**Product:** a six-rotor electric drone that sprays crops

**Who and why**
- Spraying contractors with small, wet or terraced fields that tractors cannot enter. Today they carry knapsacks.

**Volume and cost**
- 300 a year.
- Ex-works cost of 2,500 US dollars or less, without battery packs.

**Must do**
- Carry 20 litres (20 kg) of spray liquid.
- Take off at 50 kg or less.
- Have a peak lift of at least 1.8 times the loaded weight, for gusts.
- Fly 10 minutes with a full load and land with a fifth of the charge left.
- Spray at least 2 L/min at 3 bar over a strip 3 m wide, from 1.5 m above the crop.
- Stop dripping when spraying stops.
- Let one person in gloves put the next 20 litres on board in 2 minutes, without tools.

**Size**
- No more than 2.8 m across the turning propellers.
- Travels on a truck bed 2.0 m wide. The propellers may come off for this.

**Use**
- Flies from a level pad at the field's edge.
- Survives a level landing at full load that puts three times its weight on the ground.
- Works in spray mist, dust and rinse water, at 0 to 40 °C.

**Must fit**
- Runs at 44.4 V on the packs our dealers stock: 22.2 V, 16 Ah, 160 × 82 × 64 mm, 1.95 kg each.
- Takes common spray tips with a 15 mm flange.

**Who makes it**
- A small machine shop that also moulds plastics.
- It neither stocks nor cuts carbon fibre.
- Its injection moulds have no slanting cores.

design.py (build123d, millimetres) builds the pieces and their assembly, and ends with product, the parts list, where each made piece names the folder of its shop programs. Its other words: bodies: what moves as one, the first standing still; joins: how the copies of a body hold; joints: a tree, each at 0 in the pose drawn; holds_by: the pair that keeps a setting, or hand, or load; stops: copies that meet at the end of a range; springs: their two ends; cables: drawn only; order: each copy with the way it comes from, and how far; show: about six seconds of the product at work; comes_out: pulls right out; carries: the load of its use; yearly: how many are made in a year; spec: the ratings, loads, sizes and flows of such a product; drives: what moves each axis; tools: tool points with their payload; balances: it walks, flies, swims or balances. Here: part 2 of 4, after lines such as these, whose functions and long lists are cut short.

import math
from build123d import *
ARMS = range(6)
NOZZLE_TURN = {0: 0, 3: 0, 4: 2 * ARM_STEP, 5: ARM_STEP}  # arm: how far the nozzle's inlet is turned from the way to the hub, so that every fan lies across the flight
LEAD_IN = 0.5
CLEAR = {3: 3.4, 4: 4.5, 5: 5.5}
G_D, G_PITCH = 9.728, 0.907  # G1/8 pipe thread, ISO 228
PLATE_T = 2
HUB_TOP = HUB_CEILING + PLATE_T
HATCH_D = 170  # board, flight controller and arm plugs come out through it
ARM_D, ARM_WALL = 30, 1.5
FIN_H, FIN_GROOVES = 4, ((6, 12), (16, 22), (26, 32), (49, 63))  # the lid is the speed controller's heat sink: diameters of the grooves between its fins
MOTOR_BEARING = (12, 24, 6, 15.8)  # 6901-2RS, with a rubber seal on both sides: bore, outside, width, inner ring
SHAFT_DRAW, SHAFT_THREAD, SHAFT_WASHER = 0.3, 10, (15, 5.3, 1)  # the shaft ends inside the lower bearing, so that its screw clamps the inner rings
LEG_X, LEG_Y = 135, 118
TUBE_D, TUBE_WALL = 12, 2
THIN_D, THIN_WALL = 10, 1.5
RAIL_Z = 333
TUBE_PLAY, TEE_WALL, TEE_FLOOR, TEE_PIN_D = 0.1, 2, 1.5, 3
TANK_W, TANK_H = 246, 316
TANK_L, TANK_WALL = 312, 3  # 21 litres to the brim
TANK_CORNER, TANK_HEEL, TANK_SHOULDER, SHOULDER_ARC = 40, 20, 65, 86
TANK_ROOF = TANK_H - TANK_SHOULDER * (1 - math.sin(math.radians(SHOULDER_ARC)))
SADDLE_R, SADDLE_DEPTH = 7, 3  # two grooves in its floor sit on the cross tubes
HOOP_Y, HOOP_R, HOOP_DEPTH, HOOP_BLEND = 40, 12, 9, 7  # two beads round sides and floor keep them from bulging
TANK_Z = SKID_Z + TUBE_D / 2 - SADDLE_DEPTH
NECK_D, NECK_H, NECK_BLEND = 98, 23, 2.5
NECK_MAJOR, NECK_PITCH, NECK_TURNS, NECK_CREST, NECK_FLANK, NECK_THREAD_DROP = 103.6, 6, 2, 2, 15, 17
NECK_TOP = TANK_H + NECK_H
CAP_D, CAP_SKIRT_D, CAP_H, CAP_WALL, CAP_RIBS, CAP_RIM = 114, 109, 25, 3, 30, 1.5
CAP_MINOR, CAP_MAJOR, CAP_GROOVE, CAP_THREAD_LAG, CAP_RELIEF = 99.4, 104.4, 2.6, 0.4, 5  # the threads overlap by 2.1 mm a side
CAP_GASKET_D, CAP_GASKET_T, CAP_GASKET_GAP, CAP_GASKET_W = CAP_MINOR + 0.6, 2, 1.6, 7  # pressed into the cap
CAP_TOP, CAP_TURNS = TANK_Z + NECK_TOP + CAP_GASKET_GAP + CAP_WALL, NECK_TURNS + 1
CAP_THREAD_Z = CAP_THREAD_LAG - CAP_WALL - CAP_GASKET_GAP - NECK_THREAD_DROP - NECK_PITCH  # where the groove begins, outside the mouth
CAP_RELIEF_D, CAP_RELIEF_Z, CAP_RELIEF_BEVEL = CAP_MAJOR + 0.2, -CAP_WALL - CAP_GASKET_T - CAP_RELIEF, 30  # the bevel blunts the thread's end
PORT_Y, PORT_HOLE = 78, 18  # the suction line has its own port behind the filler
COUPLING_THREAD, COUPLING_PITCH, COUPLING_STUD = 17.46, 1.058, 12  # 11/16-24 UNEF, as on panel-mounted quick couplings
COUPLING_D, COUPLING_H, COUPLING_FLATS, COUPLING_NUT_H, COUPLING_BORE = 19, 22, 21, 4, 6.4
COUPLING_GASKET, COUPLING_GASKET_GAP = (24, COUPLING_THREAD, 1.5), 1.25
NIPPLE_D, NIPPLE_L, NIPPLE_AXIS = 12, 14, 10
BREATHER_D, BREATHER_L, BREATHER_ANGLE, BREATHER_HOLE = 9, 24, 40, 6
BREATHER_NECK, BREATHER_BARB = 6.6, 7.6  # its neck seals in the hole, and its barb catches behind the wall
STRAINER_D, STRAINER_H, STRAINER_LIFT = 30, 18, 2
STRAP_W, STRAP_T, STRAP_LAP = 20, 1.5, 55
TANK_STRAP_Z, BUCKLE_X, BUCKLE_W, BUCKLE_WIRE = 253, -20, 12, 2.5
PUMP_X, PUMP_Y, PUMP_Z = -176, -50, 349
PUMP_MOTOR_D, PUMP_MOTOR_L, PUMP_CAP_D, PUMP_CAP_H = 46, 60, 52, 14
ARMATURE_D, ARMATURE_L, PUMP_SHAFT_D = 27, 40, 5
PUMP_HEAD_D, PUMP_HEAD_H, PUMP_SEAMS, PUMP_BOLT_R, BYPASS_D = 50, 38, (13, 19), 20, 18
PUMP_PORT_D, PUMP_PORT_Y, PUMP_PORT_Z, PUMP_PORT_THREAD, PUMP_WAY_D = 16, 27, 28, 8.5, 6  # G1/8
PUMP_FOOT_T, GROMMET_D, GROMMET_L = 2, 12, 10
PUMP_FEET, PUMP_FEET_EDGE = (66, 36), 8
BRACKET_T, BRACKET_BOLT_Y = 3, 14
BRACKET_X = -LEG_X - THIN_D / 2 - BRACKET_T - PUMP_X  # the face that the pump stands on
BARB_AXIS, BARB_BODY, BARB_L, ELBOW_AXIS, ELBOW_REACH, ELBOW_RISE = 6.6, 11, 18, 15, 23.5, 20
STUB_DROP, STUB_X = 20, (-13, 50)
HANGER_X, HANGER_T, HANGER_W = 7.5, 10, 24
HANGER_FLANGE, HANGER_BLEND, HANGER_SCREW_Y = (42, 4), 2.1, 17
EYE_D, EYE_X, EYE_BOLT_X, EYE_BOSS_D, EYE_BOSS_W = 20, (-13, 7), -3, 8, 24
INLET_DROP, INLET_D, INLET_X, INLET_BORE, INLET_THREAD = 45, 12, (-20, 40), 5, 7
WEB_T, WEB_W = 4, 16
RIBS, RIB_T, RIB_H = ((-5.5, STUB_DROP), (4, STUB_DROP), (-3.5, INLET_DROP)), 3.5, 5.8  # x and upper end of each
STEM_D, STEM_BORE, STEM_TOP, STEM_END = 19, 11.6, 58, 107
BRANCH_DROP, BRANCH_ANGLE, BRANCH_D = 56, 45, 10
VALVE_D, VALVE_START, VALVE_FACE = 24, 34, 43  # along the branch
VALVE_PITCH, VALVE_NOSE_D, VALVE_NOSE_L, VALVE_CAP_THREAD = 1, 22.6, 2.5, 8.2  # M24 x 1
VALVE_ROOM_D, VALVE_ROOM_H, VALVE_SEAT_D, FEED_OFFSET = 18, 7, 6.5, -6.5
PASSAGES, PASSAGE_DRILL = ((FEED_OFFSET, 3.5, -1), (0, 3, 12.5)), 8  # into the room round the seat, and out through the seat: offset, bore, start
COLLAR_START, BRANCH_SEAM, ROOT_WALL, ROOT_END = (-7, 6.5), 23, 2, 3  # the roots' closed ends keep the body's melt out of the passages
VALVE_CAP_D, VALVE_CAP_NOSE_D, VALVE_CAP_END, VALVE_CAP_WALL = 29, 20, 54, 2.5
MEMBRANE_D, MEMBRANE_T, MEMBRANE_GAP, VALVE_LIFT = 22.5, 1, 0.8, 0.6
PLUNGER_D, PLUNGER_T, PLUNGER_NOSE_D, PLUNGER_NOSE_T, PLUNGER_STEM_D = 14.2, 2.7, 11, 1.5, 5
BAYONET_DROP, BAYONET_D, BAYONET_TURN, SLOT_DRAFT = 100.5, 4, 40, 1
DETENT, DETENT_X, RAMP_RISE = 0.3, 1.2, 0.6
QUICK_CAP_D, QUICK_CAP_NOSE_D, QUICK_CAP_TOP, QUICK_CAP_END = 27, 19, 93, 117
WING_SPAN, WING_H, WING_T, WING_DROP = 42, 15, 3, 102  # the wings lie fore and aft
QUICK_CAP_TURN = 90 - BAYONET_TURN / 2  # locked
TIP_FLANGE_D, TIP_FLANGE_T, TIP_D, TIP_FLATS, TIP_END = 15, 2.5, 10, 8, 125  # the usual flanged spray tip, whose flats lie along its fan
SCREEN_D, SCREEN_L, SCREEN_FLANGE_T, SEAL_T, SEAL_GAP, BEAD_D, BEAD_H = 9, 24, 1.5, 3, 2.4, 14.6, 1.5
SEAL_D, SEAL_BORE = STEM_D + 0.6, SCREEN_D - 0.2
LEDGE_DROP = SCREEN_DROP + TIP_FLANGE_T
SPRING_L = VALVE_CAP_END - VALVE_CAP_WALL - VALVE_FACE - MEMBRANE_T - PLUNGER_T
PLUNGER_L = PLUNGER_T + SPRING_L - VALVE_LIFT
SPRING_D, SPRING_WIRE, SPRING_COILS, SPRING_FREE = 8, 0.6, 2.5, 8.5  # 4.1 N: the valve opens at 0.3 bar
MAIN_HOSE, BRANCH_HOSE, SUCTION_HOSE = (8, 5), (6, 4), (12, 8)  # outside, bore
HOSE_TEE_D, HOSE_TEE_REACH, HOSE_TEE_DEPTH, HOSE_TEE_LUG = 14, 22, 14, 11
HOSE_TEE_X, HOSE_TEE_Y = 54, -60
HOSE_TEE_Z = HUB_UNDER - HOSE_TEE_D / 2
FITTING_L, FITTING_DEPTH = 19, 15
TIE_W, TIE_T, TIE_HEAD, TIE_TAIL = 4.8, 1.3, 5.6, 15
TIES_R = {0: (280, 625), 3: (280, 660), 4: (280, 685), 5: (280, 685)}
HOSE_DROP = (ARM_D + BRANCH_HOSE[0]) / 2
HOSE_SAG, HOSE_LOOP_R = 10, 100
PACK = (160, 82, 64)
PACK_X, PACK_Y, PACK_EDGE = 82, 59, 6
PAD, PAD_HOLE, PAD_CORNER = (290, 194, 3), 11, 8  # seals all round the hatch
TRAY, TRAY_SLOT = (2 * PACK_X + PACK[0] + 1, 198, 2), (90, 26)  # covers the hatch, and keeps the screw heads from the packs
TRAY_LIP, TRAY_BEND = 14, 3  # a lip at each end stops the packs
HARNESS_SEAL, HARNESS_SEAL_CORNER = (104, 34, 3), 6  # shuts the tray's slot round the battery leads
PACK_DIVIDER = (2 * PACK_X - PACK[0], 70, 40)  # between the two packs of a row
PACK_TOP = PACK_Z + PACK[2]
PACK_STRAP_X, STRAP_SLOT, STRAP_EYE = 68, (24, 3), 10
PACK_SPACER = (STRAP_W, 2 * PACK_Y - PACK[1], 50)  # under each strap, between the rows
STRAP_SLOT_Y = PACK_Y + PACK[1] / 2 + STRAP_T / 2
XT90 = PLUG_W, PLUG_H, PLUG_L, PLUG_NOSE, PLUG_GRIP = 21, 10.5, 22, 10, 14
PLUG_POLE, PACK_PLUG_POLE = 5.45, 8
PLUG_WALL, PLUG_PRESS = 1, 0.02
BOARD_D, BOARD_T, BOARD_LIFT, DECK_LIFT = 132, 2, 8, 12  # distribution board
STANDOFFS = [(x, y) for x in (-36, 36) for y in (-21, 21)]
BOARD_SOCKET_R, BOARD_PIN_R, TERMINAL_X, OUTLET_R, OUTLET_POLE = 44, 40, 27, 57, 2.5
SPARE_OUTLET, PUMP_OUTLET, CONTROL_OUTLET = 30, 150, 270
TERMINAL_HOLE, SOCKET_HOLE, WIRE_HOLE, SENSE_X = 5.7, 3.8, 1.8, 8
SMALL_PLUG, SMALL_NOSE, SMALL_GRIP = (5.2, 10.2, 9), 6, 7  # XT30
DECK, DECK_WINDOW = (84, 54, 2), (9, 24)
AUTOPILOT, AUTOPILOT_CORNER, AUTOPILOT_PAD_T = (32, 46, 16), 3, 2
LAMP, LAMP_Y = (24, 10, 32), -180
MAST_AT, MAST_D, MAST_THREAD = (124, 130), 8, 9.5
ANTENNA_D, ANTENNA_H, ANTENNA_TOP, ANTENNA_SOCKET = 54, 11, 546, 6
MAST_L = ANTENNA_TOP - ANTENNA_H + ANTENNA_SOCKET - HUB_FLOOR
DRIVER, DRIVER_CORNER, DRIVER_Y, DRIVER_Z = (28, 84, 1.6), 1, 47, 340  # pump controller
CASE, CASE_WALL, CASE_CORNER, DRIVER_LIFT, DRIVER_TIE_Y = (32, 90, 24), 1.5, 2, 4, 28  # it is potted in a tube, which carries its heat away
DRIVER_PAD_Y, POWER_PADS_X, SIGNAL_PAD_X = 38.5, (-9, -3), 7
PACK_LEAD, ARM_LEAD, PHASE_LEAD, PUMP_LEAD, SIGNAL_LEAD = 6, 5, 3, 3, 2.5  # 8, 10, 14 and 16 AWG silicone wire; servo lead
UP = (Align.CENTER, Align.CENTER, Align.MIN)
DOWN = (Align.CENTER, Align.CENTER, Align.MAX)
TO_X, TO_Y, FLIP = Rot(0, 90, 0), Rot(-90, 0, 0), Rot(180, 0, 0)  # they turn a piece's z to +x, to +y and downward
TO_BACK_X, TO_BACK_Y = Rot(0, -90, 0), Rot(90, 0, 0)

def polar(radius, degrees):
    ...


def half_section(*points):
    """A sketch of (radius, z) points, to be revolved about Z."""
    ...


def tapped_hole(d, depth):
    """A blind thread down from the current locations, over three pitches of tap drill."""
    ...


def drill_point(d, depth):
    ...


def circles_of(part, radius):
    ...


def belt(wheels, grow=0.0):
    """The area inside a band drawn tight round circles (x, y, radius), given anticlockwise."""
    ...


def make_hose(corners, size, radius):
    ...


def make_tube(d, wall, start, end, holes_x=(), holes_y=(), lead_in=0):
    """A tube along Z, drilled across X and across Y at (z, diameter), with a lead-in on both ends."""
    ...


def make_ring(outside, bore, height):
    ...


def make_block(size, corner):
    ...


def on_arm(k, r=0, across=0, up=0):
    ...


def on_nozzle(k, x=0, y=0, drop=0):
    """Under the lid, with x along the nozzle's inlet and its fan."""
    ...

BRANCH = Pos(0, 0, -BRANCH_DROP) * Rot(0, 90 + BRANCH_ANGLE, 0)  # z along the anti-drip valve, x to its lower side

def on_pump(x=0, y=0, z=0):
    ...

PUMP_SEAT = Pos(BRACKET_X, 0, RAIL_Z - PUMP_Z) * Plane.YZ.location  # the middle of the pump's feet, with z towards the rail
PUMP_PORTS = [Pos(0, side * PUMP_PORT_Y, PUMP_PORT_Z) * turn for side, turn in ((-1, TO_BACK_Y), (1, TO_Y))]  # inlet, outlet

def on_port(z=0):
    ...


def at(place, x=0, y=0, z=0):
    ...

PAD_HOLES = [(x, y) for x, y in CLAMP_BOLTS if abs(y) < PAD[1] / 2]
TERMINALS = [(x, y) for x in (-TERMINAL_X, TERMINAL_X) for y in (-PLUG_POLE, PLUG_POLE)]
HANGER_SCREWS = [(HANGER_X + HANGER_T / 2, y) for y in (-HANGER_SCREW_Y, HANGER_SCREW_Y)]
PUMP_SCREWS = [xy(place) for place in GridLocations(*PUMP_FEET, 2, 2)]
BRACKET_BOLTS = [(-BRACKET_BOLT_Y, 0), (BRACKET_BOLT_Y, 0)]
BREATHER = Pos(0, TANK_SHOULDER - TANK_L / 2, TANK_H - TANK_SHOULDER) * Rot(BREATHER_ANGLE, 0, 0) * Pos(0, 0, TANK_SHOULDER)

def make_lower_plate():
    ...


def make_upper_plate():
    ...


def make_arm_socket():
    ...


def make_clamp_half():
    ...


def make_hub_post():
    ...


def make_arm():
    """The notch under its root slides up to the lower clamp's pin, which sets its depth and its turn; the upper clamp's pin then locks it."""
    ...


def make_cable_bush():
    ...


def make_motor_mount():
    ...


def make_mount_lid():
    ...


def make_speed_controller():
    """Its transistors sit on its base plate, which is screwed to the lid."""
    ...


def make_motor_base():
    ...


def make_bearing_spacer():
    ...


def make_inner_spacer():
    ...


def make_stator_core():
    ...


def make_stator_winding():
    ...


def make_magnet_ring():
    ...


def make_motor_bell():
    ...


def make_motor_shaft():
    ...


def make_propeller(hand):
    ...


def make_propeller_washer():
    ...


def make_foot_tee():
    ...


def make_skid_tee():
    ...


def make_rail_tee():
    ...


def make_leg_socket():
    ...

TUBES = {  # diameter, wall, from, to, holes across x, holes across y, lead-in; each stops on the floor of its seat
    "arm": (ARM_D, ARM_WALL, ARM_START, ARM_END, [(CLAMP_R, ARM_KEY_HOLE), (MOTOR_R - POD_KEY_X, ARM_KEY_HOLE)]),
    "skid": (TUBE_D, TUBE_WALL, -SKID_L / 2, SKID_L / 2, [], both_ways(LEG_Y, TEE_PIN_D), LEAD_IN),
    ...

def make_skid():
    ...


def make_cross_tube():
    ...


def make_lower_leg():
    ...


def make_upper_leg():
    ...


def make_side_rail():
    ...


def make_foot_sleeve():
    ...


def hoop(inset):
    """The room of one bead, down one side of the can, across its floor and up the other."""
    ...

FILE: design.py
def can(inset):
    """The can and its neck as one solid, inset from the outer skin."""
    shoulder, corner = TANK_SHOULDER - inset, TANK_CORNER - inset
    with BuildPart() as body:
        with BuildSketch(Plane.XY.offset(inset)):
            RectangleRounded(TANK_W - 2 * inset, TANK_L - 2 * inset, corner)
        extrude(amount=TANK_H - TANK_SHOULDER - inset)
        fillet(body.edges().group_by(Axis.Z)[0], TANK_HEEL - inset)
        with Locations(*[Pos(0, y, SADDLE_DEPTH - SADDLE_R) * TO_X for y in (-LEG_Y, LEG_Y)]):
            Cylinder(SADDLE_R + inset, TANK_W, mode=Mode.SUBTRACT)
        for angle in range(0, 91, 15):
            out, up = polar(shoulder, min(angle, SHOULDER_ARC))
            with BuildSketch(Plane.XY.offset(TANK_H - TANK_SHOULDER + up)):
                RectangleRounded(TANK_W + 2 * (out - TANK_SHOULDER), TANK_L + 2 * (out - TANK_SHOULDER), corner)
        loft()
        with Locations((0, -HOOP_Y), (0, HOOP_Y)):
            add(hoop(inset), mode=Mode.SUBTRACT)
        with Locations((0, 0, NECK_TOP)):
            Cylinder(NECK_D / 2 - inset, 2 * NECK_H, align=DOWN)
        fillet(circles_of(body, NECK_D / 2 - inset).sort_by(Axis.Z)[0], NECK_BLEND + inset)
    return body.part


def thread_turn(root, crest, z, width):
    """One turn of a right-hand ridge that stands from one radius to another, and starts at height z."""
    half_root = width / 2 + (crest - root) * math.tan(math.radians(NECK_FLANK))
    with BuildPart() as ridge:
        sweep(half_section((root, z - half_root), (crest, z - width / 2), (crest, z + width / 2), (root, z + half_root)),
              Edge.make_helix(NECK_PITCH, NECK_PITCH, root, (0, 0, z)), is_frenet=True)
    return ridge.part


def tank_skin(stock=0.0):
    """The outside of the tank, with stock to be skimmed off the neck's rim and the thread's crest."""
    ridge = thread_turn(NECK_D / 2 - 0.3, NECK_MAJOR / 2 + stock, NECK_TOP - NECK_THREAD_DROP, NECK_CREST - 2 * stock * math.tan(math.radians(NECK_FLANK)))
    with BuildPart() as skin:
        add(can(0))
        for turn in range(NECK_TURNS):
            add(Pos(0, 0, turn * NECK_PITCH) * ridge)
        if stock:
            extrude(skin.faces().sort_by(Axis.Z)[-1], stock)
    return skin.part


def make_tank():
    with BuildPart() as tank:
        add(tank_skin())
        add(can(TANK_WALL), mode=Mode.SUBTRACT)
        for place, d in ((BREATHER, BREATHER_HOLE), (Pos(0, PORT_Y, TANK_ROOF), PORT_HOLE)):
            with Locations(place):
                Cylinder(d / 2, 6 * TANK_WALL, mode=Mode.SUBTRACT)
    return tank.part


def cap_moulding():
    """With a plain bore, in which the thread is cut."""
    skirt, bore = CAP_SKIRT_D / 2, CAP_MINOR / 2
    with BuildPart() as cap:
        revolve(half_section((0, 0), (skirt - 0.3, 0), (skirt, CAP_RIM - CAP_H), (CAP_D / 2, CAP_RIM - CAP_H), (CAP_D / 2, -CAP_H), (bore + 1, -CAP_H), (bore + 0.2, 1 - CAP_H),
                             (bore, -CAP_WALL), (0, -CAP_WALL)), Axis.Z)
        fillet(circles_of(cap, skirt - 0.3), 3.5)
        with Locations((0, 0, CAP_RIM - CAP_H)), PolarLocations(skirt - 0.2, CAP_RIBS):
            Cone(CAP_D / 2 - skirt - 0.4, 1.5, CAP_H - CAP_RIM - 4, align=UP)  # grip ribs
    return cap.part


def make_tank_cap():
    groove = thread_turn(CAP_MINOR / 2 - 0.3, CAP_MAJOR / 2, CAP_THREAD_Z, CAP_GROOVE)
    with BuildPart() as cap:
        add(cap_moulding())
        with Locations((0, 0, CAP_RELIEF_Z)):
            Cylinder(CAP_RELIEF_D / 2, CAP_RELIEF, align=UP, mode=Mode.SUBTRACT)
            Cone(CAP_RELIEF_D / 2 - CAP_WALL, CAP_RELIEF_D / 2, CAP_WALL * math.tan(math.radians(CAP_RELIEF_BEVEL)), align=DOWN, mode=Mode.SUBTRACT)
        for turn in range(CAP_TURNS + 1):
            add((Pos(0, 0, turn * NECK_PITCH) * groove).split(Plane.XY.offset(CAP_RELIEF_Z + 1), Keep.BOTTOM), mode=Mode.SUBTRACT)
    return cap.part


def make_cap_gasket():
    return make_ring(CAP_GASKET_D, CAP_GASKET_D - 2 * CAP_GASKET_W, CAP_GASKET_T)


def add_barb():
    """A hose barb up from the current location."""
    Cylinder(SUCTION_HOSE[1] / 2 - 0.1, BARB_L, align=UP)
    with Locations(*[(0, 0, BARB_L * k / 5) for k in range(1, 5)]):
        Cone(SUCTION_HOSE[1] / 2 + 0.4, SUCTION_HOSE[1] / 2, BARB_L / 5, align=UP)


def make_coupling_nut():
    with BuildPart() as nut:
        with BuildSketch():
            RegularPolygon(COUPLING_FLATS / 2, 6, major_radius=False)
        extrude(amount=COUPLING_NUT_H)
        Hole(COUPLING_THREAD / 2)
    return nut.part


def make_tank_coupling():
    """Its valve and latch are inside."""
    with BuildPart() as coupling:
        Cylinder(COUPLING_GASKET[0] / 2, 2, align=UP)
        with Locations((0, 0, 2)):
            add(make_coupling_nut())
        Cylinder(COUPLING_D / 2, COUPLING_H, align=UP)
        with Locations((COUPLING_D / 2, 0, COUPLING_H - 10)):
            add(make_block((8, 12, 9), 2))  # thumb latch
        Cylinder(COUPLING_THREAD / 2, COUPLING_STUD, align=DOWN)
        with Locations(Pos(0, 0, -COUPLING_STUD) * FLIP):
            add_barb()
        with Locations((0, 0, COUPLING_H)):
            CounterBoreHole(COUPLING_BORE / 2, NIPPLE_D / 2, NIPPLE_L)
    return coupling.part


def make_coupling_elbow():
    with BuildPart() as elbow:
        Cylinder((NIPPLE_D + PLUG_PRESS) / 2, NIPPLE_L, align=DOWN)
        Cylinder(NIPPLE_D / 2 + 1.5, NIPPLE_AXIS + 6, align=UP)
        chamfer([*elbow.edges().group_by(Axis.Z)[0], *elbow.edges().group_by(Axis.Z)[-1]], 1)
        with Locations(Pos(NIPPLE_D / 2, 0, NIPPLE_AXIS) * TO_X):
            add_barb()
        with Locations((0, 0, NIPPLE_AXIS + 4)):
            Cylinder(COUPLING_BORE / 2 + 0.2, 2 * (NIPPLE_AXIS + NIPPLE_L), align=DOWN, mode=Mode.SUBTRACT)
        with Locations(Pos(0, 0, NIPPLE_AXIS) * TO_X):
            Cylinder(COUPLING_BORE / 2 - 0.2, 2 * BARB_L, align=UP, mode=Mode.SUBTRACT)
    return elbow.part


def make_breather():
    catch = -TANK_WALL - 0.2
    with BuildPart() as breather:
        revolve(half_section((1, -7), (BREATHER_HOLE / 2 - 0.5, -7), (BREATHER_BARB / 2, catch), (BREATHER_NECK / 2, catch), (BREATHER_NECK / 2, 0.1),
                             (BREATHER_D / 2, 0.1), (BREATHER_D / 2, BREATHER_L - 1), (BREATHER_D / 2 - 1, BREATHER_L), (1, BREATHER_L)), Axis.Z)
    return breather.part


def make_strainer():
    with BuildPart() as strainer:
        revolve(half_section((0, 0), (STRAINER_D / 2, 0), (STRAINER_D / 2, STRAINER_H - 4), (SUCTION_HOSE[1] / 2 + 0.3, STRAINER_H), (SUCTION_HOSE[1] / 2 + 0.3, STRAINER_H + BARB_L),
                             (3, STRAINER_H + BARB_L), (3, STRAINER_H - 2), (STRAINER_D / 2 - 1.5, STRAINER_H - 5), (STRAINER_D / 2 - 1.5, 1.5), (0, 1.5)), Axis.Z)
        with PolarLocations(STRAINER_D / 2, 12), Locations((0, 0, 2)):
            Box(6, 3, STRAINER_H - 9, align=UP, mode=Mode.SUBTRACT)  # windows of the mesh
    return strainer.part


def make_tank_strap():
    """Half of the loop round the tank and the four legs, with an eye for a buckle at each end."""
    x, y, r = TANK_W / 2 - TANK_CORNER, TANK_L / 2 - TANK_CORNER, THIN_D / 2
    right = [(x, -y, TANK_CORNER), (LEG_X, -LEG_Y, r), (LEG_X, LEG_Y, r), (x, y, TANK_CORNER)]
    wheels = right + [(-a, -b, c) for a, b, c in right]
    eye = BUCKLE_WIRE / 2 + STRAP_T
    ends = [(side * BUCKLE_X - BUCKLE_W / 2, -side) for side in (1, -1)]
    with BuildPart() as strap:
        with BuildSketch():
            add(belt(wheels, STRAP_T))
            add(belt(wheels), mode=Mode.SUBTRACT)
            for end, side in ends:
                with Locations((end, side * TANK_L / 2)):
                    Rectangle(TANK_W, TANK_L, align=(Align.MIN, Align.CENTER), mode=Mode.SUBTRACT)
            for end, side in ends:
                with Locations((end, side * (TANK_L / 2 + STRAP_T))):
                    Rectangle(STRAP_LAP, 2 * STRAP_T, align=(Align.MAX, Align.CENTER))  # the end, laid back on its hooks
                with Locations((end, side * (TANK_L / 2 + eye + 0.1))):
                    Circle(eye)
                    Circle(BUCKLE_WIRE / 2, mode=Mode.SUBTRACT)
        extrude(amount=STRAP_W / 2, both=True)
    return strap.part


def make_buckle():
    with BuildPart() as buckle:
        with BuildSketch(Plane.XZ) as frame:
            RectangleRounded(BUCKLE_W, STRAP_W + 3 * BUCKLE_WIRE, BUCKLE_WIRE)
        path = Plane.XZ * frame.wires()[0]
        buckle.pending_faces.clear()
        with BuildSketch():
            with Locations((BUCKLE_W / 2, 0)):
                Circle(BUCKLE_WIRE / 2)
        sweep(path=path)
    return buckle.part


# ================================================================ pump
def pump_feet_outline(edge):
    with BuildSketch() as outline:
        RectangleRounded(PUMP_FEET[0] + 2 * edge, PUMP_FEET[1] + 2 * edge, edge)
        with Locations(*PUMP_SCREWS):
            Circle(CLEAR[4] / 2, mode=Mode.SUBTRACT)
    return outline.sketch


def make_pump_motor():
    with BuildPart() as motor:
        Cylinder(PUMP_MOTOR_D / 2, PUMP_MOTOR_L, align=DOWN)
        with Locations((0, 0, -PUMP_MOTOR_L)):
            Cylinder(PUMP_CAP_D / 2, PUMP_CAP_H, align=UP)  # splash cap over the brushes
        chamfer(circles_of(motor, PUMP_CAP_D / 2), 2)
        extrude(PUMP_SEAT * Pos(0, 0, -GROMMET_L / 2) * pump_feet_outline(GROMMET_D / 2 + 1), PUMP_FOOT_T / 2, both=True)
        with Locations((0, 0, -4)):
            Box(BRACKET_X - GROMMET_L / 2, PUMP_MOTOR_D / 2, PUMP_FEET[1], align=(Align.MIN, Align.CENTER, Align.MAX))  # the foot's saddle
        with Locations(*[PUMP_SEAT * Pos(x, y, -GROMMET_L) for x, y in PUMP_SCREWS]):
            add(make_ring(GROMMET_D, CLEAR[4], GROMMET_L))  # rubber grommets on steel sleeves
        with Locations((0, 0, -PUMP_MOTOR_L / 2)):
            Cylinder(ARMATURE_D / 2 + 0.5, ARMATURE_L + 1, mode=Mode.SUBTRACT)
            Cylinder(PUMP_SHAFT_D / 2 + 0.02, PUMP_MOTOR_L - 6, mode=Mode.SUBTRACT)
        Cylinder(PUMP_SHAFT_D / 2 + 0.02, PUMP_MOTOR_L / 2, align=DOWN, mode=Mode.SUBTRACT)
    return motor.part


def make_pump_armature():
    with BuildPart() as armature:
        with Locations((0, 0, 3 - PUMP_MOTOR_L)):
            Cylinder(PUMP_SHAFT_D / 2, PUMP_MOTOR_L + PUMP_SEAMS[0] - 3.2, align=UP)
        with Locations((0, 0, -PUMP_MOTOR_L / 2)):
            Cylinder(ARMATURE_D / 2, ARMATURE_L)
    return armature.part


def make_pump_head():
    with BuildPart() as head:
        Cylinder(PUMP_HEAD_D / 2, PUMP_HEAD_H, align=UP)
        fillet(head.edges().filter_by(GeomType.CIRCLE), 1.5)
        with Locations(*[(0, 0, z) for z in PUMP_SEAMS]):
            add(make_ring(PUMP_HEAD_D, PUMP_HEAD_D - 1, 0.6), mode=Mode.SUBTRACT)  # seams of the valve plate
        with Locations((0, 0, PUMP_HEAD_H)):
            Cone(BYPASS_D / 2, BYPASS_D / 2 - 1, 3, align=UP)  # sealed cap of the bypass
            with PolarLocations(PUMP_BOLT_R, 3):
                add(make_button_screw(3, 6))
        with Locations(*PUMP_PORTS):
            Cylinder(PUMP_PORT_D / 2, PUMP_PORT_THREAD, align=DOWN)
            CounterBoreHole(PUMP_WAY_D / 2, G_D / 2, PUMP_PORT_THREAD, PUMP_PORT_Y)
        Cylinder(PUMP_SHAFT_D / 2 + 0.02, PUMP_SEAMS[0], align=UP, mode=Mode.SUBTRACT)
    return head.part


def make_pump_bracket():
    with BuildPart() as bracket:
        extrude(pump_feet_outline(PUMP_FEET_EDGE), BRACKET_T)
        with Locations(*BRACKET_BOLTS):
            Hole(CLEAR[3] / 2)
    return bracket.part


# ================================================================ nozzle
def hanger_outline():
    with BuildSketch(Plane.YZ.offset(HANGER_X)) as outline:
        with Locations((0, -FIN_H)):
            Rectangle(*HANGER_FLANGE, align=(Align.CENTER, Align.MAX))
            Rectangle(HANGER_W, STUB_DROP - FIN_H, align=(Align.CENTER, Align.MAX))
        fillet(outline.vertices().group_by(Axis.Y)[1].sort_by(Axis.X)[1:3], HANGER_BLEND)
        with Locations((0, -STUB_DROP)):
            Circle(HANGER_W / 2)
    return outline.sketch


def make_nozzle_hanger():
    with BuildPart() as hanger:
        extrude(hanger_outline(), HANGER_T)
        with Locations(Pos(HANGER_X, 0, -STUB_DROP) * TO_X):
            Hole((TUBE_D + TUBE_PLAY) / 2)
        chamfer(circles_of(hanger, (TUBE_D + TUBE_PLAY) / 2), LEAD_IN)
        with Locations(*HANGER_SCREWS):
            Hole(CLEAR[3] / 2)
        with Locations(Pos(HANGER_X + HANGER_T / 2, 0, -STUB_DROP) * TO_Y):
            Cylinder(4 / 2, HANGER_W, align=UP, mode=Mode.SUBTRACT)  # M4
    return hanger.part


def make_nozzle_stub():
    return make_tube(*TUBES["nozzle_stub"])


def nozzle_cores():
    """The moulded hollows of the nozzle body, each drawn out its own way."""
    eye, inlet = Pos(0, 0, -STUB_DROP) * TO_X, Pos(0, 0, -INLET_DROP) * TO_X
    with BuildPart() as feed:
        with Locations(inlet * Pos(0, 0, INLET_X[1])):
            Cone(INLET_BORE / 2 - 0.5, INLET_BORE / 2, INLET_X[1] + 9, align=DOWN)
    with BuildPart() as back:
        with Locations(eye * Pos(0, 0, EYE_X[0])):
            Cone(TUBE_D / 2 + 0.25, TUBE_D / 2 + 0.05, EYE_X[1] - EYE_X[0], align=UP)
        with Locations(inlet * Pos(0, 0, INLET_X[0])):
            Cone(3.2, 3, 8, align=UP)  # the blank port
    with BuildPart() as outlet:
        with Locations((0, 0, -STEM_END)):
            Cone(STEM_BORE / 2, STEM_BORE / 2 - 0.5, STEM_END - STEM_TOP - 1.5, align=UP)
    return feed.part, back.part, outlet.part


def branch_tubes(low, high, taper=0.0):
    """The outside of the feed tube and of the return tube under it, from two heights along the branch up to one."""
    with BuildPart() as tubes:
        for (x, _, _), start in zip(PASSAGES, low):
            with Locations((x, 0, start)):
                Cone(BRANCH_D / 2 - taper, BRANCH_D / 2, high - start, align=UP) if taper else Cylinder(BRANCH_D / 2, high - start, align=UP)
    return tubes.part


def branch_roots():
    """The ends of the two tubes that the nozzle body is moulded over."""
    with BuildPart() as roots:
        for x, bore, start in PASSAGES:
            with Locations((x, 0, start)):
                Cone(bore / 2 + ROOT_WALL - 0.3, bore / 2 + ROOT_WALL, BRANCH_SEAM - start, align=UP)
    return roots.part


def branch_blank():
    """The outside of the valve's branch, along Z."""
    with BuildPart() as branch:
        revolve(half_section((0, VALVE_START - 3), (BRANCH_D / 2, VALVE_START - 3), (VALVE_D / 2, VALVE_START - 0.5), (VALVE_D / 2, VALVE_START),
                             (VALVE_D / 2 - 0.06, VALVE_FACE - VALVE_NOSE_L - 0.5), (VALVE_NOSE_D / 2, VALVE_FACE - VALVE_NOSE_L), (VALVE_NOSE_D / 2, VALVE_FACE), (0, VALVE_FACE)), Axis.Z)
        add(branch_tubes((BRANCH_SEAM, BRANCH_SEAM), VALVE_START, 0.12))
        add(branch_roots())
    return branch.part


def branch_moulding():  # a moulding of its own, since no core draws on a slant
    """Both passages end blind, short of the roots' tips."""
    with BuildPart() as branch:
        add(branch_blank())
        with Locations((0, 0, VALVE_FACE)):
            Cone(VALVE_ROOM_D / 2 - 0.2, VALVE_ROOM_D / 2, VALVE_ROOM_H, align=DOWN, mode=Mode.SUBTRACT)
            Cone(VALVE_SEAT_D / 2 + 0.2, VALVE_SEAT_D / 2, VALVE_ROOM_H, align=DOWN)
        for x, bore, start in PASSAGES:
            with Locations((x, 0, start + ROOT_END)):
                Cone(bore / 2, bore / 2 + (VALVE_FACE - start) / 100, VALVE_FACE - start - ROOT_END, align=UP, mode=Mode.SUBTRACT)
    return branch.part


def make_valve_branch():
    """Once the body is moulded on, one drill opens each root's end and runs on into the body."""
    with BuildPart() as branch:
        add(branch_moulding())
        for x, bore, start in PASSAGES:
            with Locations((x, 0, start)):
                Cylinder(bore / 2, ROOT_END, align=UP, mode=Mode.SUBTRACT)
    return branch.part


def nozzle_moulding():
    with BuildPart() as body:
        with Locations(Pos(EYE_X[0], 0, -STUB_DROP) * TO_X):
            Cylinder(EYE_D / 2, EYE_X[1] - EYE_X[0], align=UP)
        with Locations(Pos(INLET_X[0], 0, -INLET_DROP) * TO_X):
            Cylinder(INLET_D / 2, INLET_X[1] - INLET_X[0], align=UP)
        with Locations((-1.5, 0, -STUB_DROP)):
            Box(WEB_W, WEB_T, STEM_TOP - STUB_DROP, align=DOWN)
        with BuildSketch(Plane.XZ):
            for x, drop in RIBS:
                with Locations((x, -drop)):
                    Rectangle(RIB_T, INLET_DROP - STUB_DROP, align=(Align.CENTER, Align.MAX))
        extrude(amount=RIB_H, both=True, taper=1)
        revolve(half_section((0, 3 - STEM_TOP), (STEM_D / 2 - 4, 2 - STEM_TOP), (STEM_D / 2, -2 - STEM_TOP), (STEM_D / 2, BEAD_H - STEM_END), (BEAD_D / 2, -STEM_END), (0, -STEM_END)), Axis.Z)
        add(BRANCH * branch_tubes(COLLAR_START, BRANCH_SEAM))
        add(BRANCH * branch_roots(), mode=Mode.SUBTRACT)
        for side in (TO_Y, TO_BACK_Y):
            with Locations(Pos(EYE_BOLT_X, 0, -STUB_DROP) * side):
                Cone(EYE_BOSS_D / 2 + 0.3, EYE_BOSS_D / 2, EYE_BOSS_W / 2, align=UP)
        with Locations(Pos(0, 0, -BAYONET_DROP) * TO_X):
            Cylinder(BAYONET_D / 2, QUICK_CAP_D - 1)
        chamfer(circles_of(body, BAYONET_D / 2), 0.6)
        for core in nozzle_cores():
            add(core, mode=Mode.SUBTRACT)
        with Locations(Pos(EYE_BOLT_X, 0, -STUB_DROP) * TO_Y):
            Hole(CLEAR[3] / 2)
    return body.part


def make_nozzle_body():
    with BuildPart() as body:
        add(nozzle_moulding())
        for x, bore, start in PASSAGES:
            with Locations(BRANCH * Pos(x, 0, start)):
                add(drill_point(bore, PASSAGE_DRILL), mode=Mode.SUBTRACT)
        with Locations(Pos(INLET_X[1], 0, -INLET_DROP) * TO_X):
            tapped_hole(6, INLET_THREAD)
    return body.part


def valve_cap_moulding():
    """From the valve's face, outward along the branch."""
    end, mouth = VALVE_CAP_END - VALVE_FACE, VALVE_START - VALVE_FACE
    room, core = VALVE_CAP_NOSE_D / 2 - VALVE_CAP_WALL, (VALVE_D - VALVE_PITCH) / 2
    with BuildPart() as cap:
        revolve(half_section(
            (core + 0.05, mouth), (VALVE_CAP_D / 2, mouth), (VALVE_CAP_D / 2 - 0.3, MEMBRANE_GAP + 1.5), (VALVE_CAP_NOSE_D / 2 + 0.2, MEMBRANE_GAP + 3.5), (VALVE_CAP_NOSE_D / 2, end - 1),
            (VALVE_CAP_NOSE_D / 2 - 1, end), (0, end), (0, end - VALVE_CAP_WALL), (room - 0.2, end - VALVE_CAP_WALL), (room, MEMBRANE_T + PLUNGER_NOSE_T - 0.5),
            (VALVE_ROOM_D / 2, MEMBRANE_GAP), (core - 0.05, MEMBRANE_GAP)), Axis.Z)
        with Locations((0, 0, mouth)), PolarLocations(VALVE_CAP_D / 2 - 0.4, 12):
            Cone(1.2, 0.7, 9, align=UP)  # grip ribs
        with Locations((SPRING_D / 2 + 1.5, 0)):
            Cylinder(0.75, end, align=UP, mode=Mode.SUBTRACT)  # vent
    return cap.part


def make_valve_cap():
    with BuildPart() as cap:
        add(valve_cap_moulding())
        with Locations((0, 0, VALVE_START - VALVE_FACE)):
            Cylinder(VALVE_D / 2, VALVE_CAP_THREAD, align=UP, mode=Mode.SUBTRACT)
    return cap.part


def make_valve_membrane():
    with BuildPart() as membrane:
        Cylinder(MEMBRANE_D / 2, MEMBRANE_T, align=UP)
    return membrane.part


def make_valve_plunger():
    with BuildPart() as plunger:
        Cylinder(PLUNGER_NOSE_D / 2, PLUNGER_NOSE_T, align=UP)
        with Locations((0, 0, PLUNGER_NOSE_T)):
            Cylinder(PLUNGER_D / 2, PLUNGER_T - PLUNGER_NOSE_T, align=UP)  # runs in the cap
        Cylinder(PLUNGER_STEM_D / 2, PLUNGER_L, align=UP)
        chamfer(plunger.edges().group_by(Axis.Z)[-1], LEAD_IN)
    return plunger.part


def make_valve_spring():
    return make_ring(SPRING_D, SPRING_D - 2 * SPRING_WIRE, SPRING_L)


def tip_section(play=0.0):
    with BuildSketch() as section:
        Circle((TIP_D + play) / 2)
        Rectangle(2 * TIP_D, TIP_FLATS + play, mode=Mode.INTERSECT)
    return section.sketch


def quick_cap_room():
    bore, flange = STEM_D / 2 + 0.2, TIP_FLANGE_D / 2 + 0.2
    with BuildPart() as room:
        revolve(half_section((0, -QUICK_CAP_TOP), (bore + 0.2, -QUICK_CAP_TOP), (bore, -STEM_END - SEAL_GAP), (flange + 0.1, -STEM_END - SEAL_GAP), (flange, -LEDGE_DROP), (0, -LEDGE_DROP)), Axis.Z)
        extrude(Pos(0, 0, -QUICK_CAP_END) * Rot(0, 0, -QUICK_CAP_TURN) * tip_section(0.2), QUICK_CAP_END - LEDGE_DROP, taper=-SLOT_DRAFT)  # keys the fan across the flight
    return room.part


def make_quick_cap():
    end = QUICK_CAP_D / 2 * math.sin(math.radians(BAYONET_TURN / 2)) + BAYONET_D / 2
    ledge, floor = BAYONET_D / 2 - BAYONET_DROP - STEM_D / 2 * math.tan(math.radians(SLOT_DRAFT)), -BAYONET_D / 2 - DETENT - 0.2 - BAYONET_DROP
    with BuildPart() as cap:
        revolve(half_section((0, -QUICK_CAP_TOP), (QUICK_CAP_D / 2, -QUICK_CAP_TOP), (QUICK_CAP_D / 2, -STEM_END - 1), (QUICK_CAP_NOSE_D / 2, -QUICK_CAP_END), (0, -QUICK_CAP_END)), Axis.Z)
        with BuildSketch(Plane.XZ):
            with Locations((0, -WING_DROP)):
                RectangleRounded(WING_SPAN, WING_H, 4)  # two wings for the fingers
        extrude(amount=WING_T / 2, both=True)
        add(quick_cap_room(), mode=Mode.SUBTRACT)
        for turn in (0, 180):
            with BuildSketch(Plane.XZ.rotated((0, 0, turn))):  # a bayonet slot on each side
                Polygon((-end, 1 - QUICK_CAP_TOP), (-end, floor), (end, floor), (end, ledge), (2 * DETENT_X, ledge), (DETENT_X, ledge - DETENT), (-DETENT_X, ledge + RAMP_RISE),
                        (-DETENT_X, 1 - QUICK_CAP_TOP), align=None)
            extrude(amount=QUICK_CAP_D / 2 + 1, taper=-SLOT_DRAFT, mode=Mode.SUBTRACT)
    return cap.part


def make_tip_seal():
    return make_ring(SEAL_D, SEAL_BORE, SEAL_T)  # stretched over the screen, and pressed into the cap


def make_tip_screen():
    with BuildPart() as screen:
        Cylinder(TIP_FLANGE_D / 2, SCREEN_FLANGE_T, align=UP)
        Cylinder(SCREEN_D / 2, SCREEN_L, align=UP)
        Cylinder(SCREEN_D / 2 - 1.2, SCREEN_L - 1.5, align=UP, mode=Mode.SUBTRACT)
        with Locations((0, 0, 6)), PolarLocations(0, 2, angular_range=180):
            Box(SCREEN_D, 3, SCREEN_L - 9, align=UP, mode=Mode.SUBTRACT)  # windows of the mesh
    return screen.part


def make_spray_tip():
    length = TIP_END - LEDGE_DROP
    with BuildPart() as tip:
        Cylinder(TIP_D / 2, length, align=DOWN)
        fillet(tip.edges().group_by(Axis.Z)[0], 3)
        Box(TIP_D, TIP_FLATS, length, align=DOWN, mode=Mode.INTERSECT)
        Cylinder(TIP_FLANGE_D / 2, TIP_FLANGE_T, align=UP)
        with Locations((0, 0, TIP_FLANGE_T)):
            CounterBoreHole(0.5, 2.5, length - 1)
        with Locations(Pos(0, 0, -length) * Rot(45, 0, 0)):
            Box(TIP_D, 2.5, 2.5, mode=Mode.SUBTRACT)  # the vee that spreads the fan
    return tip.part


# ================================================================ hoses and fittings
def make_push_in_fitting():
    with BuildPart() as fitting:
        Cylinder(11.8 / 2, FITTING_L - 2.5, align=UP)
        chamfer(fitting.edges().group_by(Axis.Z)[-1], 0.6)
        Cylinder(10 / 2, FITTING_L, align=UP)
        with BuildSketch():
            RegularPolygon(12 / 2, 6, major_radius=False)
        extrude(amount=4)
        Cylinder(6 / 2, 5, align=DOWN)
        with Locations((0, 0, FITTING_L)):
            CounterBoreHole(3 / 2, BRANCH_HOSE[0] / 2, FITTING_DEPTH)
    return fitting.part


def make_push_in_elbow():
    with BuildPart() as elbow:
        Cylinder(G_D / 2, 6, align=DOWN)
        with BuildSketch():
            RegularPolygon(13 / 2, 6, major_radius=False)
        extrude(amount=5)
        Cylinder(12 / 2, ELBOW_AXIS, align=UP)
        with Locations(Pos(-7, 0, ELBOW_AXIS) * TO_X):
            Cylinder(15 / 2, ELBOW_REACH + 4.5, align=UP)
            Cylinder(12 / 2, ELBOW_REACH + 7, align=UP)
        with Locations((0, 0, ELBOW_AXIS)):
            Cylinder(5.6 / 2, 2 * ELBOW_AXIS, align=DOWN, mode=Mode.SUBTRACT)
        with Locations(Pos(ELBOW_REACH, 0, ELBOW_AXIS) * TO_X):
            Cylinder(MAIN_HOSE[0] / 2, FITTING_DEPTH, align=DOWN, mode=Mode.SUBTRACT)
            Cylinder(6 / 2, ELBOW_REACH + 4, align=DOWN, mode=Mode.SUBTRACT)
    return elbow.part


def make_barbed_elbow():
    with BuildPart() as elbow:
        Box(BARB_BODY, BARB_BODY, BARB_AXIS + BARB_BODY / 2, align=UP)
        chamfer(elbow.edges().filter_by(Axis.Z), 1)
        Cylinder(G_D / 2, 7, align=DOWN)
        with Locations(Pos(BARB_BODY / 2, 0, BARB_AXIS) * TO_X):
            add_barb()
        with Locations((0, 0, BARB_AXIS)):
            Cylinder(5.6 / 2, 3 * BARB_AXIS, align=DOWN, mode=Mode.SUBTRACT)
        with Locations(Pos(-3.5, 0, BARB_AXIS) * TO_X):
            Cylinder(6 / 2, 2 * BARB_L, align=UP, mode=Mode.SUBTRACT)
    return elbow.part

def make_hose_tee(back, onward, branch):
    """A push-in tee for tubes of these sizes at -x, +x and +y, with a screw lug at -y."""
    ports = ((TO_BACK_X, back), (TO_X, onward), (TO_Y, branch))
    with BuildPart() as tee:
        for turn, tube in ports:
            with Locations(turn):
                Cylinder(HOSE_TEE_D / 2 - 0.1 - 0.3 * (turn is TO_Y), HOSE_TEE_REACH - 2.5, align=UP)
                Cylinder(tube / 2 + 2, HOSE_TEE_REACH, align=UP)
        with Locations((0, -HOSE_TEE_LUG)):
            Cylinder(4.5, HOSE_TEE_D)
            Hole(CLEAR[3] / 2)
        for turn, tube in ports:
            with Locations(turn * Pos(0, 0, HOSE_TEE_REACH)):
                Cylinder(tube / 2, HOSE_TEE_DEPTH, align=DOWN, mode=Mode.SUBTRACT)
                Cylinder(MAIN_HOSE[1] / 2 - 0.2 * (turn is TO_Y), HOSE_TEE_REACH, align=DOWN, mode=Mode.SUBTRACT)
    return tee.part


def make_hose_clip():
    with BuildPart() as clip:
        with BuildSketch():
            Circle(SUCTION_HOSE[0] / 2 + 0.6)
            with PolarLocations(SUCTION_HOSE[0] / 2, 2, 60, 120):
                Rectangle(6, 0.7, align=(Align.MIN, Align.CENTER))  # two ears, which fingers pinch to open it
            Circle(SUCTION_HOSE[0] / 2 - 0.1, mode=Mode.SUBTRACT)
        extrude(amount=3, both=True)
    return clip.part


def make_tie(wheels, head, tail=0):
    """A cable tie drawn round circles, with its head at that place, and what is left of its tail along X."""
    with BuildPart() as tie:
        with BuildSketch():
            add(belt(wheels, TIE_T))
            with Locations(head):
                RectangleRounded(TIE_HEAD, TIE_HEAD, 1)
                if tail:
                    Rectangle(tail, TIE_T, align=(Align.MIN, Align.CENTER))
            add(belt(wheels), mode=Mode.SUBTRACT)
        extrude(amount=TIE_W / 2, both=True)
    return tie.part


def make_hose_tie():
    return make_tie([(0, 0, ARM_D / 2), (HOSE_DROP, 0, BRANCH_HOSE[0] / 2)], (HOSE_DROP + BRANCH_HOSE[0] / 2 + 2.9, 0), TIE_TAIL)


def make_driver_tie():
    x, r = CASE[0] / 2 - CASE_CORNER, CASE_CORNER
    rail = (DRIVER_Z - RAIL_Z, -THIN_D / 2, THIN_D / 2)
    return make_tie([(x, r, r), (x, CASE[2] - r, r), (-x, CASE[2] - r, r), (-x, r, r), rail], (rail[0], -THIN_D - 2.9))


def along_arm(k):
    """Corners of a nozzle hose from its first tie to the floor of the nozzle's fitting."""
    first, last = TIES_R[k]
    corners = [at(on_arm(k, r, 0, -HOSE_DROP - sag)) for r, sag in ((first - 22, 0), (first, 0), (first + 25, 0), ((first + last) / 2, HOSE_SAG), (last - 25, 0), (last, 0), (last + 18, 0))]
    mouth = INLET_X[1] + FITTING_L
    if NOZZLE_TURN[k]:
        corners += [at(on_nozzle(k, *polar(HOSE_LOOP_R, -angle), INLET_DROP - angle / 4)) for angle in range(NOZZLE_TURN[k] - 30, 0, -60)]
    return corners + [at(on_nozzle(k, x, 0, INLET_DROP)) for x in (mouth + 35, mouth, mouth - FITTING_DEPTH)]


def make_side_hose(k):
    side = -1 if k else 1
    start = [(side * (HOSE_TEE_X + x), HOSE_TEE_Y, HOSE_TEE_Z) for x in (HOSE_TEE_REACH - HOSE_TEE_DEPTH, HOSE_TEE_REACH, 60)]
    return make_hose([*start, (side * 225, -6, HOSE_TEE_Z - 6), *along_arm(k)], BRANCH_HOSE, 400)


def make_front_hose(k):
    side = -1 if k == 4 else 1
    start = [(side * HOSE_TEE_X, HOSE_TEE_Y - y, HOSE_TEE_Z) for y in (HOSE_TEE_REACH - HOSE_TEE_DEPTH, HOSE_TEE_REACH, 34)]
    return make_hose([*start, at(on_arm(k, 226, 0, -37)), *along_arm(k)], BRANCH_HOSE, 400)


INLET_ELBOW = on_pump() * PUMP_PORTS[0]
OUTLET_ELBOW = on_pump() * PUMP_PORTS[1] * Rot(0, 0, -ELBOW_RISE)
TANK_ELBOW = on_port(COUPLING_GASKET_GAP + COUPLING_H) * Rot(0, 0, 180)
BARBS = [TANK_ELBOW * Pos(NIPPLE_D / 2, 0, NIPPLE_AXIS) * TO_X, INLET_ELBOW * Pos(BARB_BODY / 2, 0, BARB_AXIS) * TO_X]  # the suction hose's ends
LINK_L = HOSE_TEE_X - 2 * (HOSE_TEE_REACH - HOSE_TEE_DEPTH)
STRAINER_Z = TANK_Z + TANK_WALL + STRAINER_LIFT
DIP_TOP = TANK_Z + TANK_ROOF + COUPLING_GASKET_GAP - COUPLING_STUD


def make_delivery_hose():
    rising = (HOSE_TEE_Z - PUMP_Z - PUMP_PORT_Z) / math.sin(math.radians(ELBOW_RISE))
    start = [at(OUTLET_ELBOW, x, 0, ELBOW_AXIS) for x in (ELBOW_REACH - FITTING_DEPTH, ELBOW_REACH, rising)]
    end = [(0, y, HOSE_TEE_Z) for y in (start[-1].Y, HOSE_TEE_Y + HOSE_TEE_REACH, HOSE_TEE_Y + HOSE_TEE_REACH - HOSE_TEE_DEPTH)]
    return make_hose(start + end, MAIN_HOSE, 40)


def make_suction_hose():
    """It keeps a finger's room from the cap, and its two bends give the slack to unplug it."""
    return make_hose([at(BARBS[0], z=z) for z in (2, BARB_L, 75)] + [at(BARBS[1], z=z) for z in (65, BARB_L, 2)], SUCTION_HOSE, 45)


# ================================================================ electrics
def make_battery_pack():
    with BuildPart() as pack:
        Box(*PACK, align=UP)
        fillet(pack.edges(), PACK_EDGE)
    return pack.part


def make_battery_pad():
    with BuildPart() as pad:
        add(make_block(PAD, PAD_CORNER))
        with Locations(*PAD_HOLES):
            Hole(PAD_HOLE / 2)  # for the heads of the clamp bolts
        Hole(HATCH_D / 2)
    return pad.part


def make_battery_tray():
    length, width, wall = TRAY
    with BuildPart() as tray:
        with BuildSketch(Plane.XZ):
            with Locations((0, TRAY_LIP)):
                RectangleRounded(length + 2 * wall, 2 * TRAY_LIP, TRAY_BEND + wall)
                RectangleRounded(length, 2 * (TRAY_LIP - wall), TRAY_BEND, mode=Mode.SUBTRACT)
                Rectangle(2 * length, TRAY_LIP, align=(Align.CENTER, Align.MIN), mode=Mode.SUBTRACT)
        extrude(amount=width / 2, both=True)
        with BuildSketch():
            SlotOverall(*TRAY_SLOT)  # for the harness and its sockets
        extrude(amount=wall, mode=Mode.SUBTRACT)
    return tray.part


def make_harness_seal():
    with BuildPart() as seal:
        add(make_block(HARNESS_SEAL, HARNESS_SEAL_CORNER))
        with Locations(*TERMINALS):
            Hole(PACK_LEAD / 2)  # each lead goes in through a knife cut from the edge
    return seal.part


def make_pack_divider():
    with BuildPart() as divider:
        Box(*PACK_DIVIDER, align=UP)
    return divider.part


def make_pack_spacer():
    with BuildPart() as spacer:
        Box(*PACK_SPACER, align=UP)
    return spacer.part


def make_battery_strap():
    width, height = 2 * PACK_Y + PACK[1], PACK_TOP - HUB_TOP
    with BuildPart() as strap:
        with BuildSketch(Plane.YZ) as section:
            for grow, mode in ((STRAP_T, Mode.ADD), (0, Mode.SUBTRACT)):
                RectangleRounded(width + 2 * grow, 2 * (height + grow), PACK_EDGE + grow, mode=mode)
            Rectangle(2 * width, 2 * height, align=(Align.CENTER, Align.MAX), mode=Mode.SUBTRACT)
            with Locations(*[(side * (STRAP_SLOT_Y + STRAP_EYE / 2), -PLATE_T / 2) for side in (-1, 1)]):  # each end goes round a bridge of the plate
                Rectangle(STRAP_EYE + STRAP_T, PLATE_T + 2 * STRAP_T)
                Rectangle(STRAP_EYE - STRAP_T, PLATE_T, mode=Mode.SUBTRACT)
            with GridLocations(width + 2 * STRAP_T, 1, 2, 1):
                Rectangle(2 * STRAP_T, STRAP_LAP, align=(Align.CENTER, Align.MIN))  # and is laid back on its hooks
        extrude(amount=STRAP_W / 2, both=True)
    return strap.part


def plug_section(size, grow=0.0):
    """The keyed outline of a power plug, with two bevelled corners."""
    width, height = size[:2]
    with BuildSketch() as section:
        with Locations((0, height / 2)):
            Rectangle(width + 2 * grow, height + 2 * grow)
        chamfer(section.vertices().group_by(Axis.X)[-1], 2.5 + 0.6 * grow)
    return Plane.YZ * section.sketch


def make_power_socket(size, legs=False):
    length, nose, _ = size[2:]
    with BuildPart() as socket:
        extrude(plug_section(size), length)
        extrude(Pos(length, 0, 0) * plug_section(size, -PLUG_WALL), -nose, mode=Mode.SUBTRACT)
        if legs:
            with Locations(*[(BOARD_PIN_R - BOARD_SOCKET_R - 1.5, y) for y in (-PLUG_POLE, PLUG_POLE)]):
                Box(BOARD_SOCKET_R - BOARD_PIN_R + 1.5, 3, PLUG_H / 2 + 1.5, align=(Align.MIN, Align.CENTER, Align.MIN))
    return socket.part


def make_power_plug(size):
    length, nose, grip = size[2:]
    with BuildPart() as plug:
        extrude(Pos(length, 0, 0) * plug_section(size), grip)
        extrude(Pos(length, 0, 0) * plug_section(size, PLUG_PRESS - PLUG_WALL), -nose)
    return plug.part


def make_pump_socket():
    with BuildPart() as socket:
        add(make_block(SMALL_PLUG, 1))
        with Locations((0, 0, SMALL_PLUG[2])):
            Box(SMALL_PLUG[0] - PLUG_WALL, SMALL_PLUG[1] - PLUG_WALL, SMALL_NOSE, align=DOWN, mode=Mode.SUBTRACT)
    return socket.part


def make_pump_plug():
    with BuildPart() as plug:
        add(make_block((*SMALL_PLUG[:2], SMALL_GRIP), 1))
        Box(SMALL_PLUG[0] - PLUG_WALL + PLUG_PRESS, SMALL_PLUG[1] - PLUG_WALL + PLUG_PRESS, SMALL_NOSE, align=DOWN)
    return plug.part


def make_distribution_board():
    with BuildPart() as board:
        Cylinder(BOARD_D / 2, BOARD_T, align=UP)
        with Locations(*STANDOFFS):
            Hole(3.2 / 2)
        with Locations(*TERMINALS):
            Hole(TERMINAL_HOLE / 2)
        with PolarLocations(BOARD_PIN_R, len(ARMS)), GridLocations(1, 2 * PLUG_POLE, 1, 2):
            Hole(SOCKET_HOLE / 2)
        with Locations(*[Rot(0, 0, angle) * Pos(OUTLET_R, 0) for angle in (SPARE_OUTLET, PUMP_OUTLET, CONTROL_OUTLET)]), GridLocations(1, 2 * OUTLET_POLE, 1, 2):
            Hole(WIRE_HOLE / 2)
        with Locations((SENSE_X, -OUTLET_R)):
            Hole(WIRE_HOLE / 2)
    return board.part


def make_controller_deck():
    with BuildPart() as deck:
        add(make_block(DECK, 5))
        with BuildSketch():
            with Locations((-TERMINAL_X, 0), (TERMINAL_X, 0)):
                SlotOverall(DECK_WINDOW[1], DECK_WINDOW[0], rotation=90)  # for the battery leads
        extrude(amount=DECK[2], mode=Mode.SUBTRACT)
        with Locations(*STANDOFFS):
            Hole(CLEAR[3] / 2)
    return deck.part


def make_damping_pad():
    return make_block((*AUTOPILOT[:2], AUTOPILOT_PAD_T), AUTOPILOT_CORNER)


def make_status_lamp():
    with BuildPart() as lamp:
        Box(*LAMP, align=UP)
        fillet(lamp.edges().filter_by(Axis.Y), 4)
        with Locations(Pos(0, -LAMP[1] / 2, LAMP[2] / 2 + 2) * TO_BACK_Y):
            Cone(8, 6, 1.5, align=UP)  # lens
    return lamp.part


def make_antenna_mast():
    with BuildPart() as mast:
        Cylinder(MAST_D / 2, MAST_L, align=UP)
        chamfer(mast.edges().filter_by(GeomType.CIRCLE), LEAD_IN)
        with Locations(FLIP):
            tapped_hole(4, MAST_THREAD)
    return mast.part


def make_satellite_antenna():
    with BuildPart() as antenna:
        Cylinder(ANTENNA_D / 2, ANTENNA_H, align=UP)
        fillet(antenna.edges().group_by(Axis.Z)[-1], 3)
        Cylinder(MAST_D / 2 + 0.05, ANTENNA_SOCKET, align=UP, mode=Mode.SUBTRACT)
    return antenna.part


def make_pump_board():
    with BuildPart() as board:
        add(make_block(DRIVER, DRIVER_CORNER))
        with Locations(*[(x, y) for x in POWER_PADS_X for y in (-DRIVER_PAD_Y, DRIVER_PAD_Y)]):
            Hole(WIRE_HOLE / 2)
    return board.part


def case_section(inset):
    with BuildSketch(Plane.XZ) as section:
        with Locations((0, CASE[2] / 2)):
            RectangleRounded(CASE[0] - 2 * inset, CASE[2] - 2 * inset, CASE_CORNER - inset)
    return section.sketch


def make_controller_case():
    with BuildPart() as case:
        extrude(case_section(0) - case_section(CASE_WALL), CASE[1] / 2, both=True)
    return case.part


def make_potting():
    """Poured round the pump board and its five leads."""
    leads = [(TO_Y, SIGNAL_PAD_X, SIGNAL_LEAD), *[(turn, x, PUMP_LEAD) for turn in (TO_Y, TO_BACK_Y) for x in POWER_PADS_X]]
    with BuildPart() as potting:
        extrude(case_section(CASE_WALL), CASE[1] / 2, both=True)
        with Locations((0, 0, DRIVER_LIFT)):
            add(make_block(DRIVER, DRIVER_CORNER), mode=Mode.SUBTRACT)
        for turn, x, d in leads:
            with Locations(Pos(x, 0, DRIVER_LIFT + DRIVER[2] + d / 2) * turn * Pos(0, 0, DRIVER_PAD_Y - d)):
                Cylinder(d / 2 + 0.1, CASE[1] / 2, align=UP, mode=Mode.SUBTRACT)
    return potting.part


# ================================================================ standard parts
def add_shank(d, length, key, key_top, key_depth):
    Cylinder(d / 2, length - 0.12 * d, align=DOWN)
    with Locations((0, 0, -length)):
        Cone(0.38 * d, d / 2, 0.12 * d, align=UP)
    with BuildSketch(Plane.XY.offset(key_top)) as hexagon:
        RegularPolygon(key / 2, 6, major_radius=False)
    extrude(hexagon.sketch, -key_depth, mode=Mode.SUBTRACT)


def make_socket_screw(d, length):  # ISO 4762
    with BuildPart() as screw:
        Cylinder({3: 5.5, 4: 7}[d] / 2, d, align=UP)
        chamfer(screw.edges().group_by(Axis.Z)[-1], 0.08 * d)
        add_shank(d, length, {3: 2.5, 4: 3}[d], d, 0.55 * d)
    return screw.part


def make_button_screw(d, length):  # ISO 7380
    head, height = 0.95 * d, 0.55 * d
    with BuildPart() as screw:
        with BuildSketch(Plane.XZ):
            with BuildLine():
                Polyline((0.4 * d, height), (0, height), (0, 0), (head, 0), (head, 0.15 * height))
                RadiusArc((head, 0.15 * height), (0.4 * d, height), -1.1 * d)
            make_face()
        revolve(axis=Axis.Z)
        add_shank(d, length, d / 2 + 0.5, height, 0.35 * d)
    return screw.part


def make_countersunk_screw(d, length):  # ISO 10642
    with BuildPart() as screw:
        Cone(d / 2, 1.12 * d, 0.62 * d, align=DOWN)
        add_shank(d, length, d / 2 + 0.5, 0, 0.4 * d)
    return screw.part


def make_set_screw(d, length):  # ISO 4026
    with BuildPart() as screw:
        add_shank(d, length, d / 2, 0, d / 2)
    return screw.part


def make_lock_nut(d):  # ISO 10511
    flats, body, height = {3: (5.5, 2.4, 4), 4: (7, 3.2, 5), 5: (8, 4.7, 6.2)}[d]
    with BuildPart() as nut:
        with BuildSketch():
            RegularPolygon(flats / 2, 6, major_radius=False)
        extrude(amount=body)
        Cylinder(0.47 * flats, height, align=UP)
        fillet(nut.edges().group_by(Axis.Z)[-1], 0.4)
        Hole(d / 2)
    return nut.part


def make_spring_pin(d, length):  # ISO 8752
    with BuildPart() as pin:
        Cylinder(d / 2, length)
        chamfer(pin.edges().filter_by(GeomType.CIRCLE), 0.1 * d)
        Hole(0.3 * d)
        with Locations((0, -d / 2)):
            Box(0.12 * d, d, length, mode=Mode.SUBTRACT)
    return pin.part


def make_dowel_pin(d, length):  # ISO 2338
    with BuildPart() as pin:
        Cylinder(d / 2, length, align=UP)
        chamfer(pin.edges().filter_by(GeomType.CIRCLE), 0.1 * d)
    return pin.part


def make_standoff(height, stud=0):
    with BuildPart() as standoff:
        with BuildSketch():
            RegularPolygon(5.5 / 2, 6, major_radius=False)
        extrude(amount=height)
        with Locations((0, 0, height)):
            Hole(3 / 2, 6 if stud else height)
        if stud:
            Cylinder(3 / 2, stud, align=DOWN)
    return standoff.part


def make_inner_ring(bearing):
    return make_ring(bearing[3], bearing[0], bearing[2])


def make_outer_ring(bearing):
    return make_ring(bearing[1], bearing[3] + 0.1, bearing[2])


if __name__ == "__main__":
    lower_plate, upper_plate, arm_socket, clamp_half, hub_post = make_lower_plate(), make_upper_plate(), make_arm_socket(), make_clamp_half(), make_hub_post()
    arm, cable_bush, motor_mount, mount_lid, speed_controller = make_arm(), make_cable_bush(), make_motor_mount(), make_mount_lid(), make_speed_controller()
    motor_base, bearing_spacer, motor_bell, motor_shaft = make_motor_base(), make_bearing_spacer(), make_motor_bell(), make_motor_shaft()
    inner_spacer, shaft_washer = make_inner_spacer(), make_ring(*SHAFT_WASHER)
    stator_core, stator_winding, magnet_ring = make_stator_core(), make_stator_winding(), make_magnet_ring()
    inner_ring, outer_ring = make_inner_ring(MOTOR_BEARING), make_outer_ring(MOTOR_BEARING)
    clockwise, anticlockwise, propeller_washer = make_propeller(-1), make_propeller(1), make_propeller_washer()
    skid, cross_tube, lower_leg, upper_leg, side_rail = make_skid(), make_cross_tube(), make_lower_leg(), make_upper_leg(), make_side_rail()
    foot_tee, skid_tee, rail_tee, leg_socket, foot_sleeve = make_foot_tee(), make_skid_tee(), make_rail_tee(), make_leg_socket(), make_foot_sleeve()
    tank_strap, buckle, hose_clip = make_tank_strap(), make_buckle(), make_hose_clip()
    nozzle_hanger, nozzle_stub, nozzle_body, quick_cap, valve_cap = make_nozzle_hanger(), make_nozzle_stub(), make_nozzle_body(), make_quick_cap(), make_valve_cap()
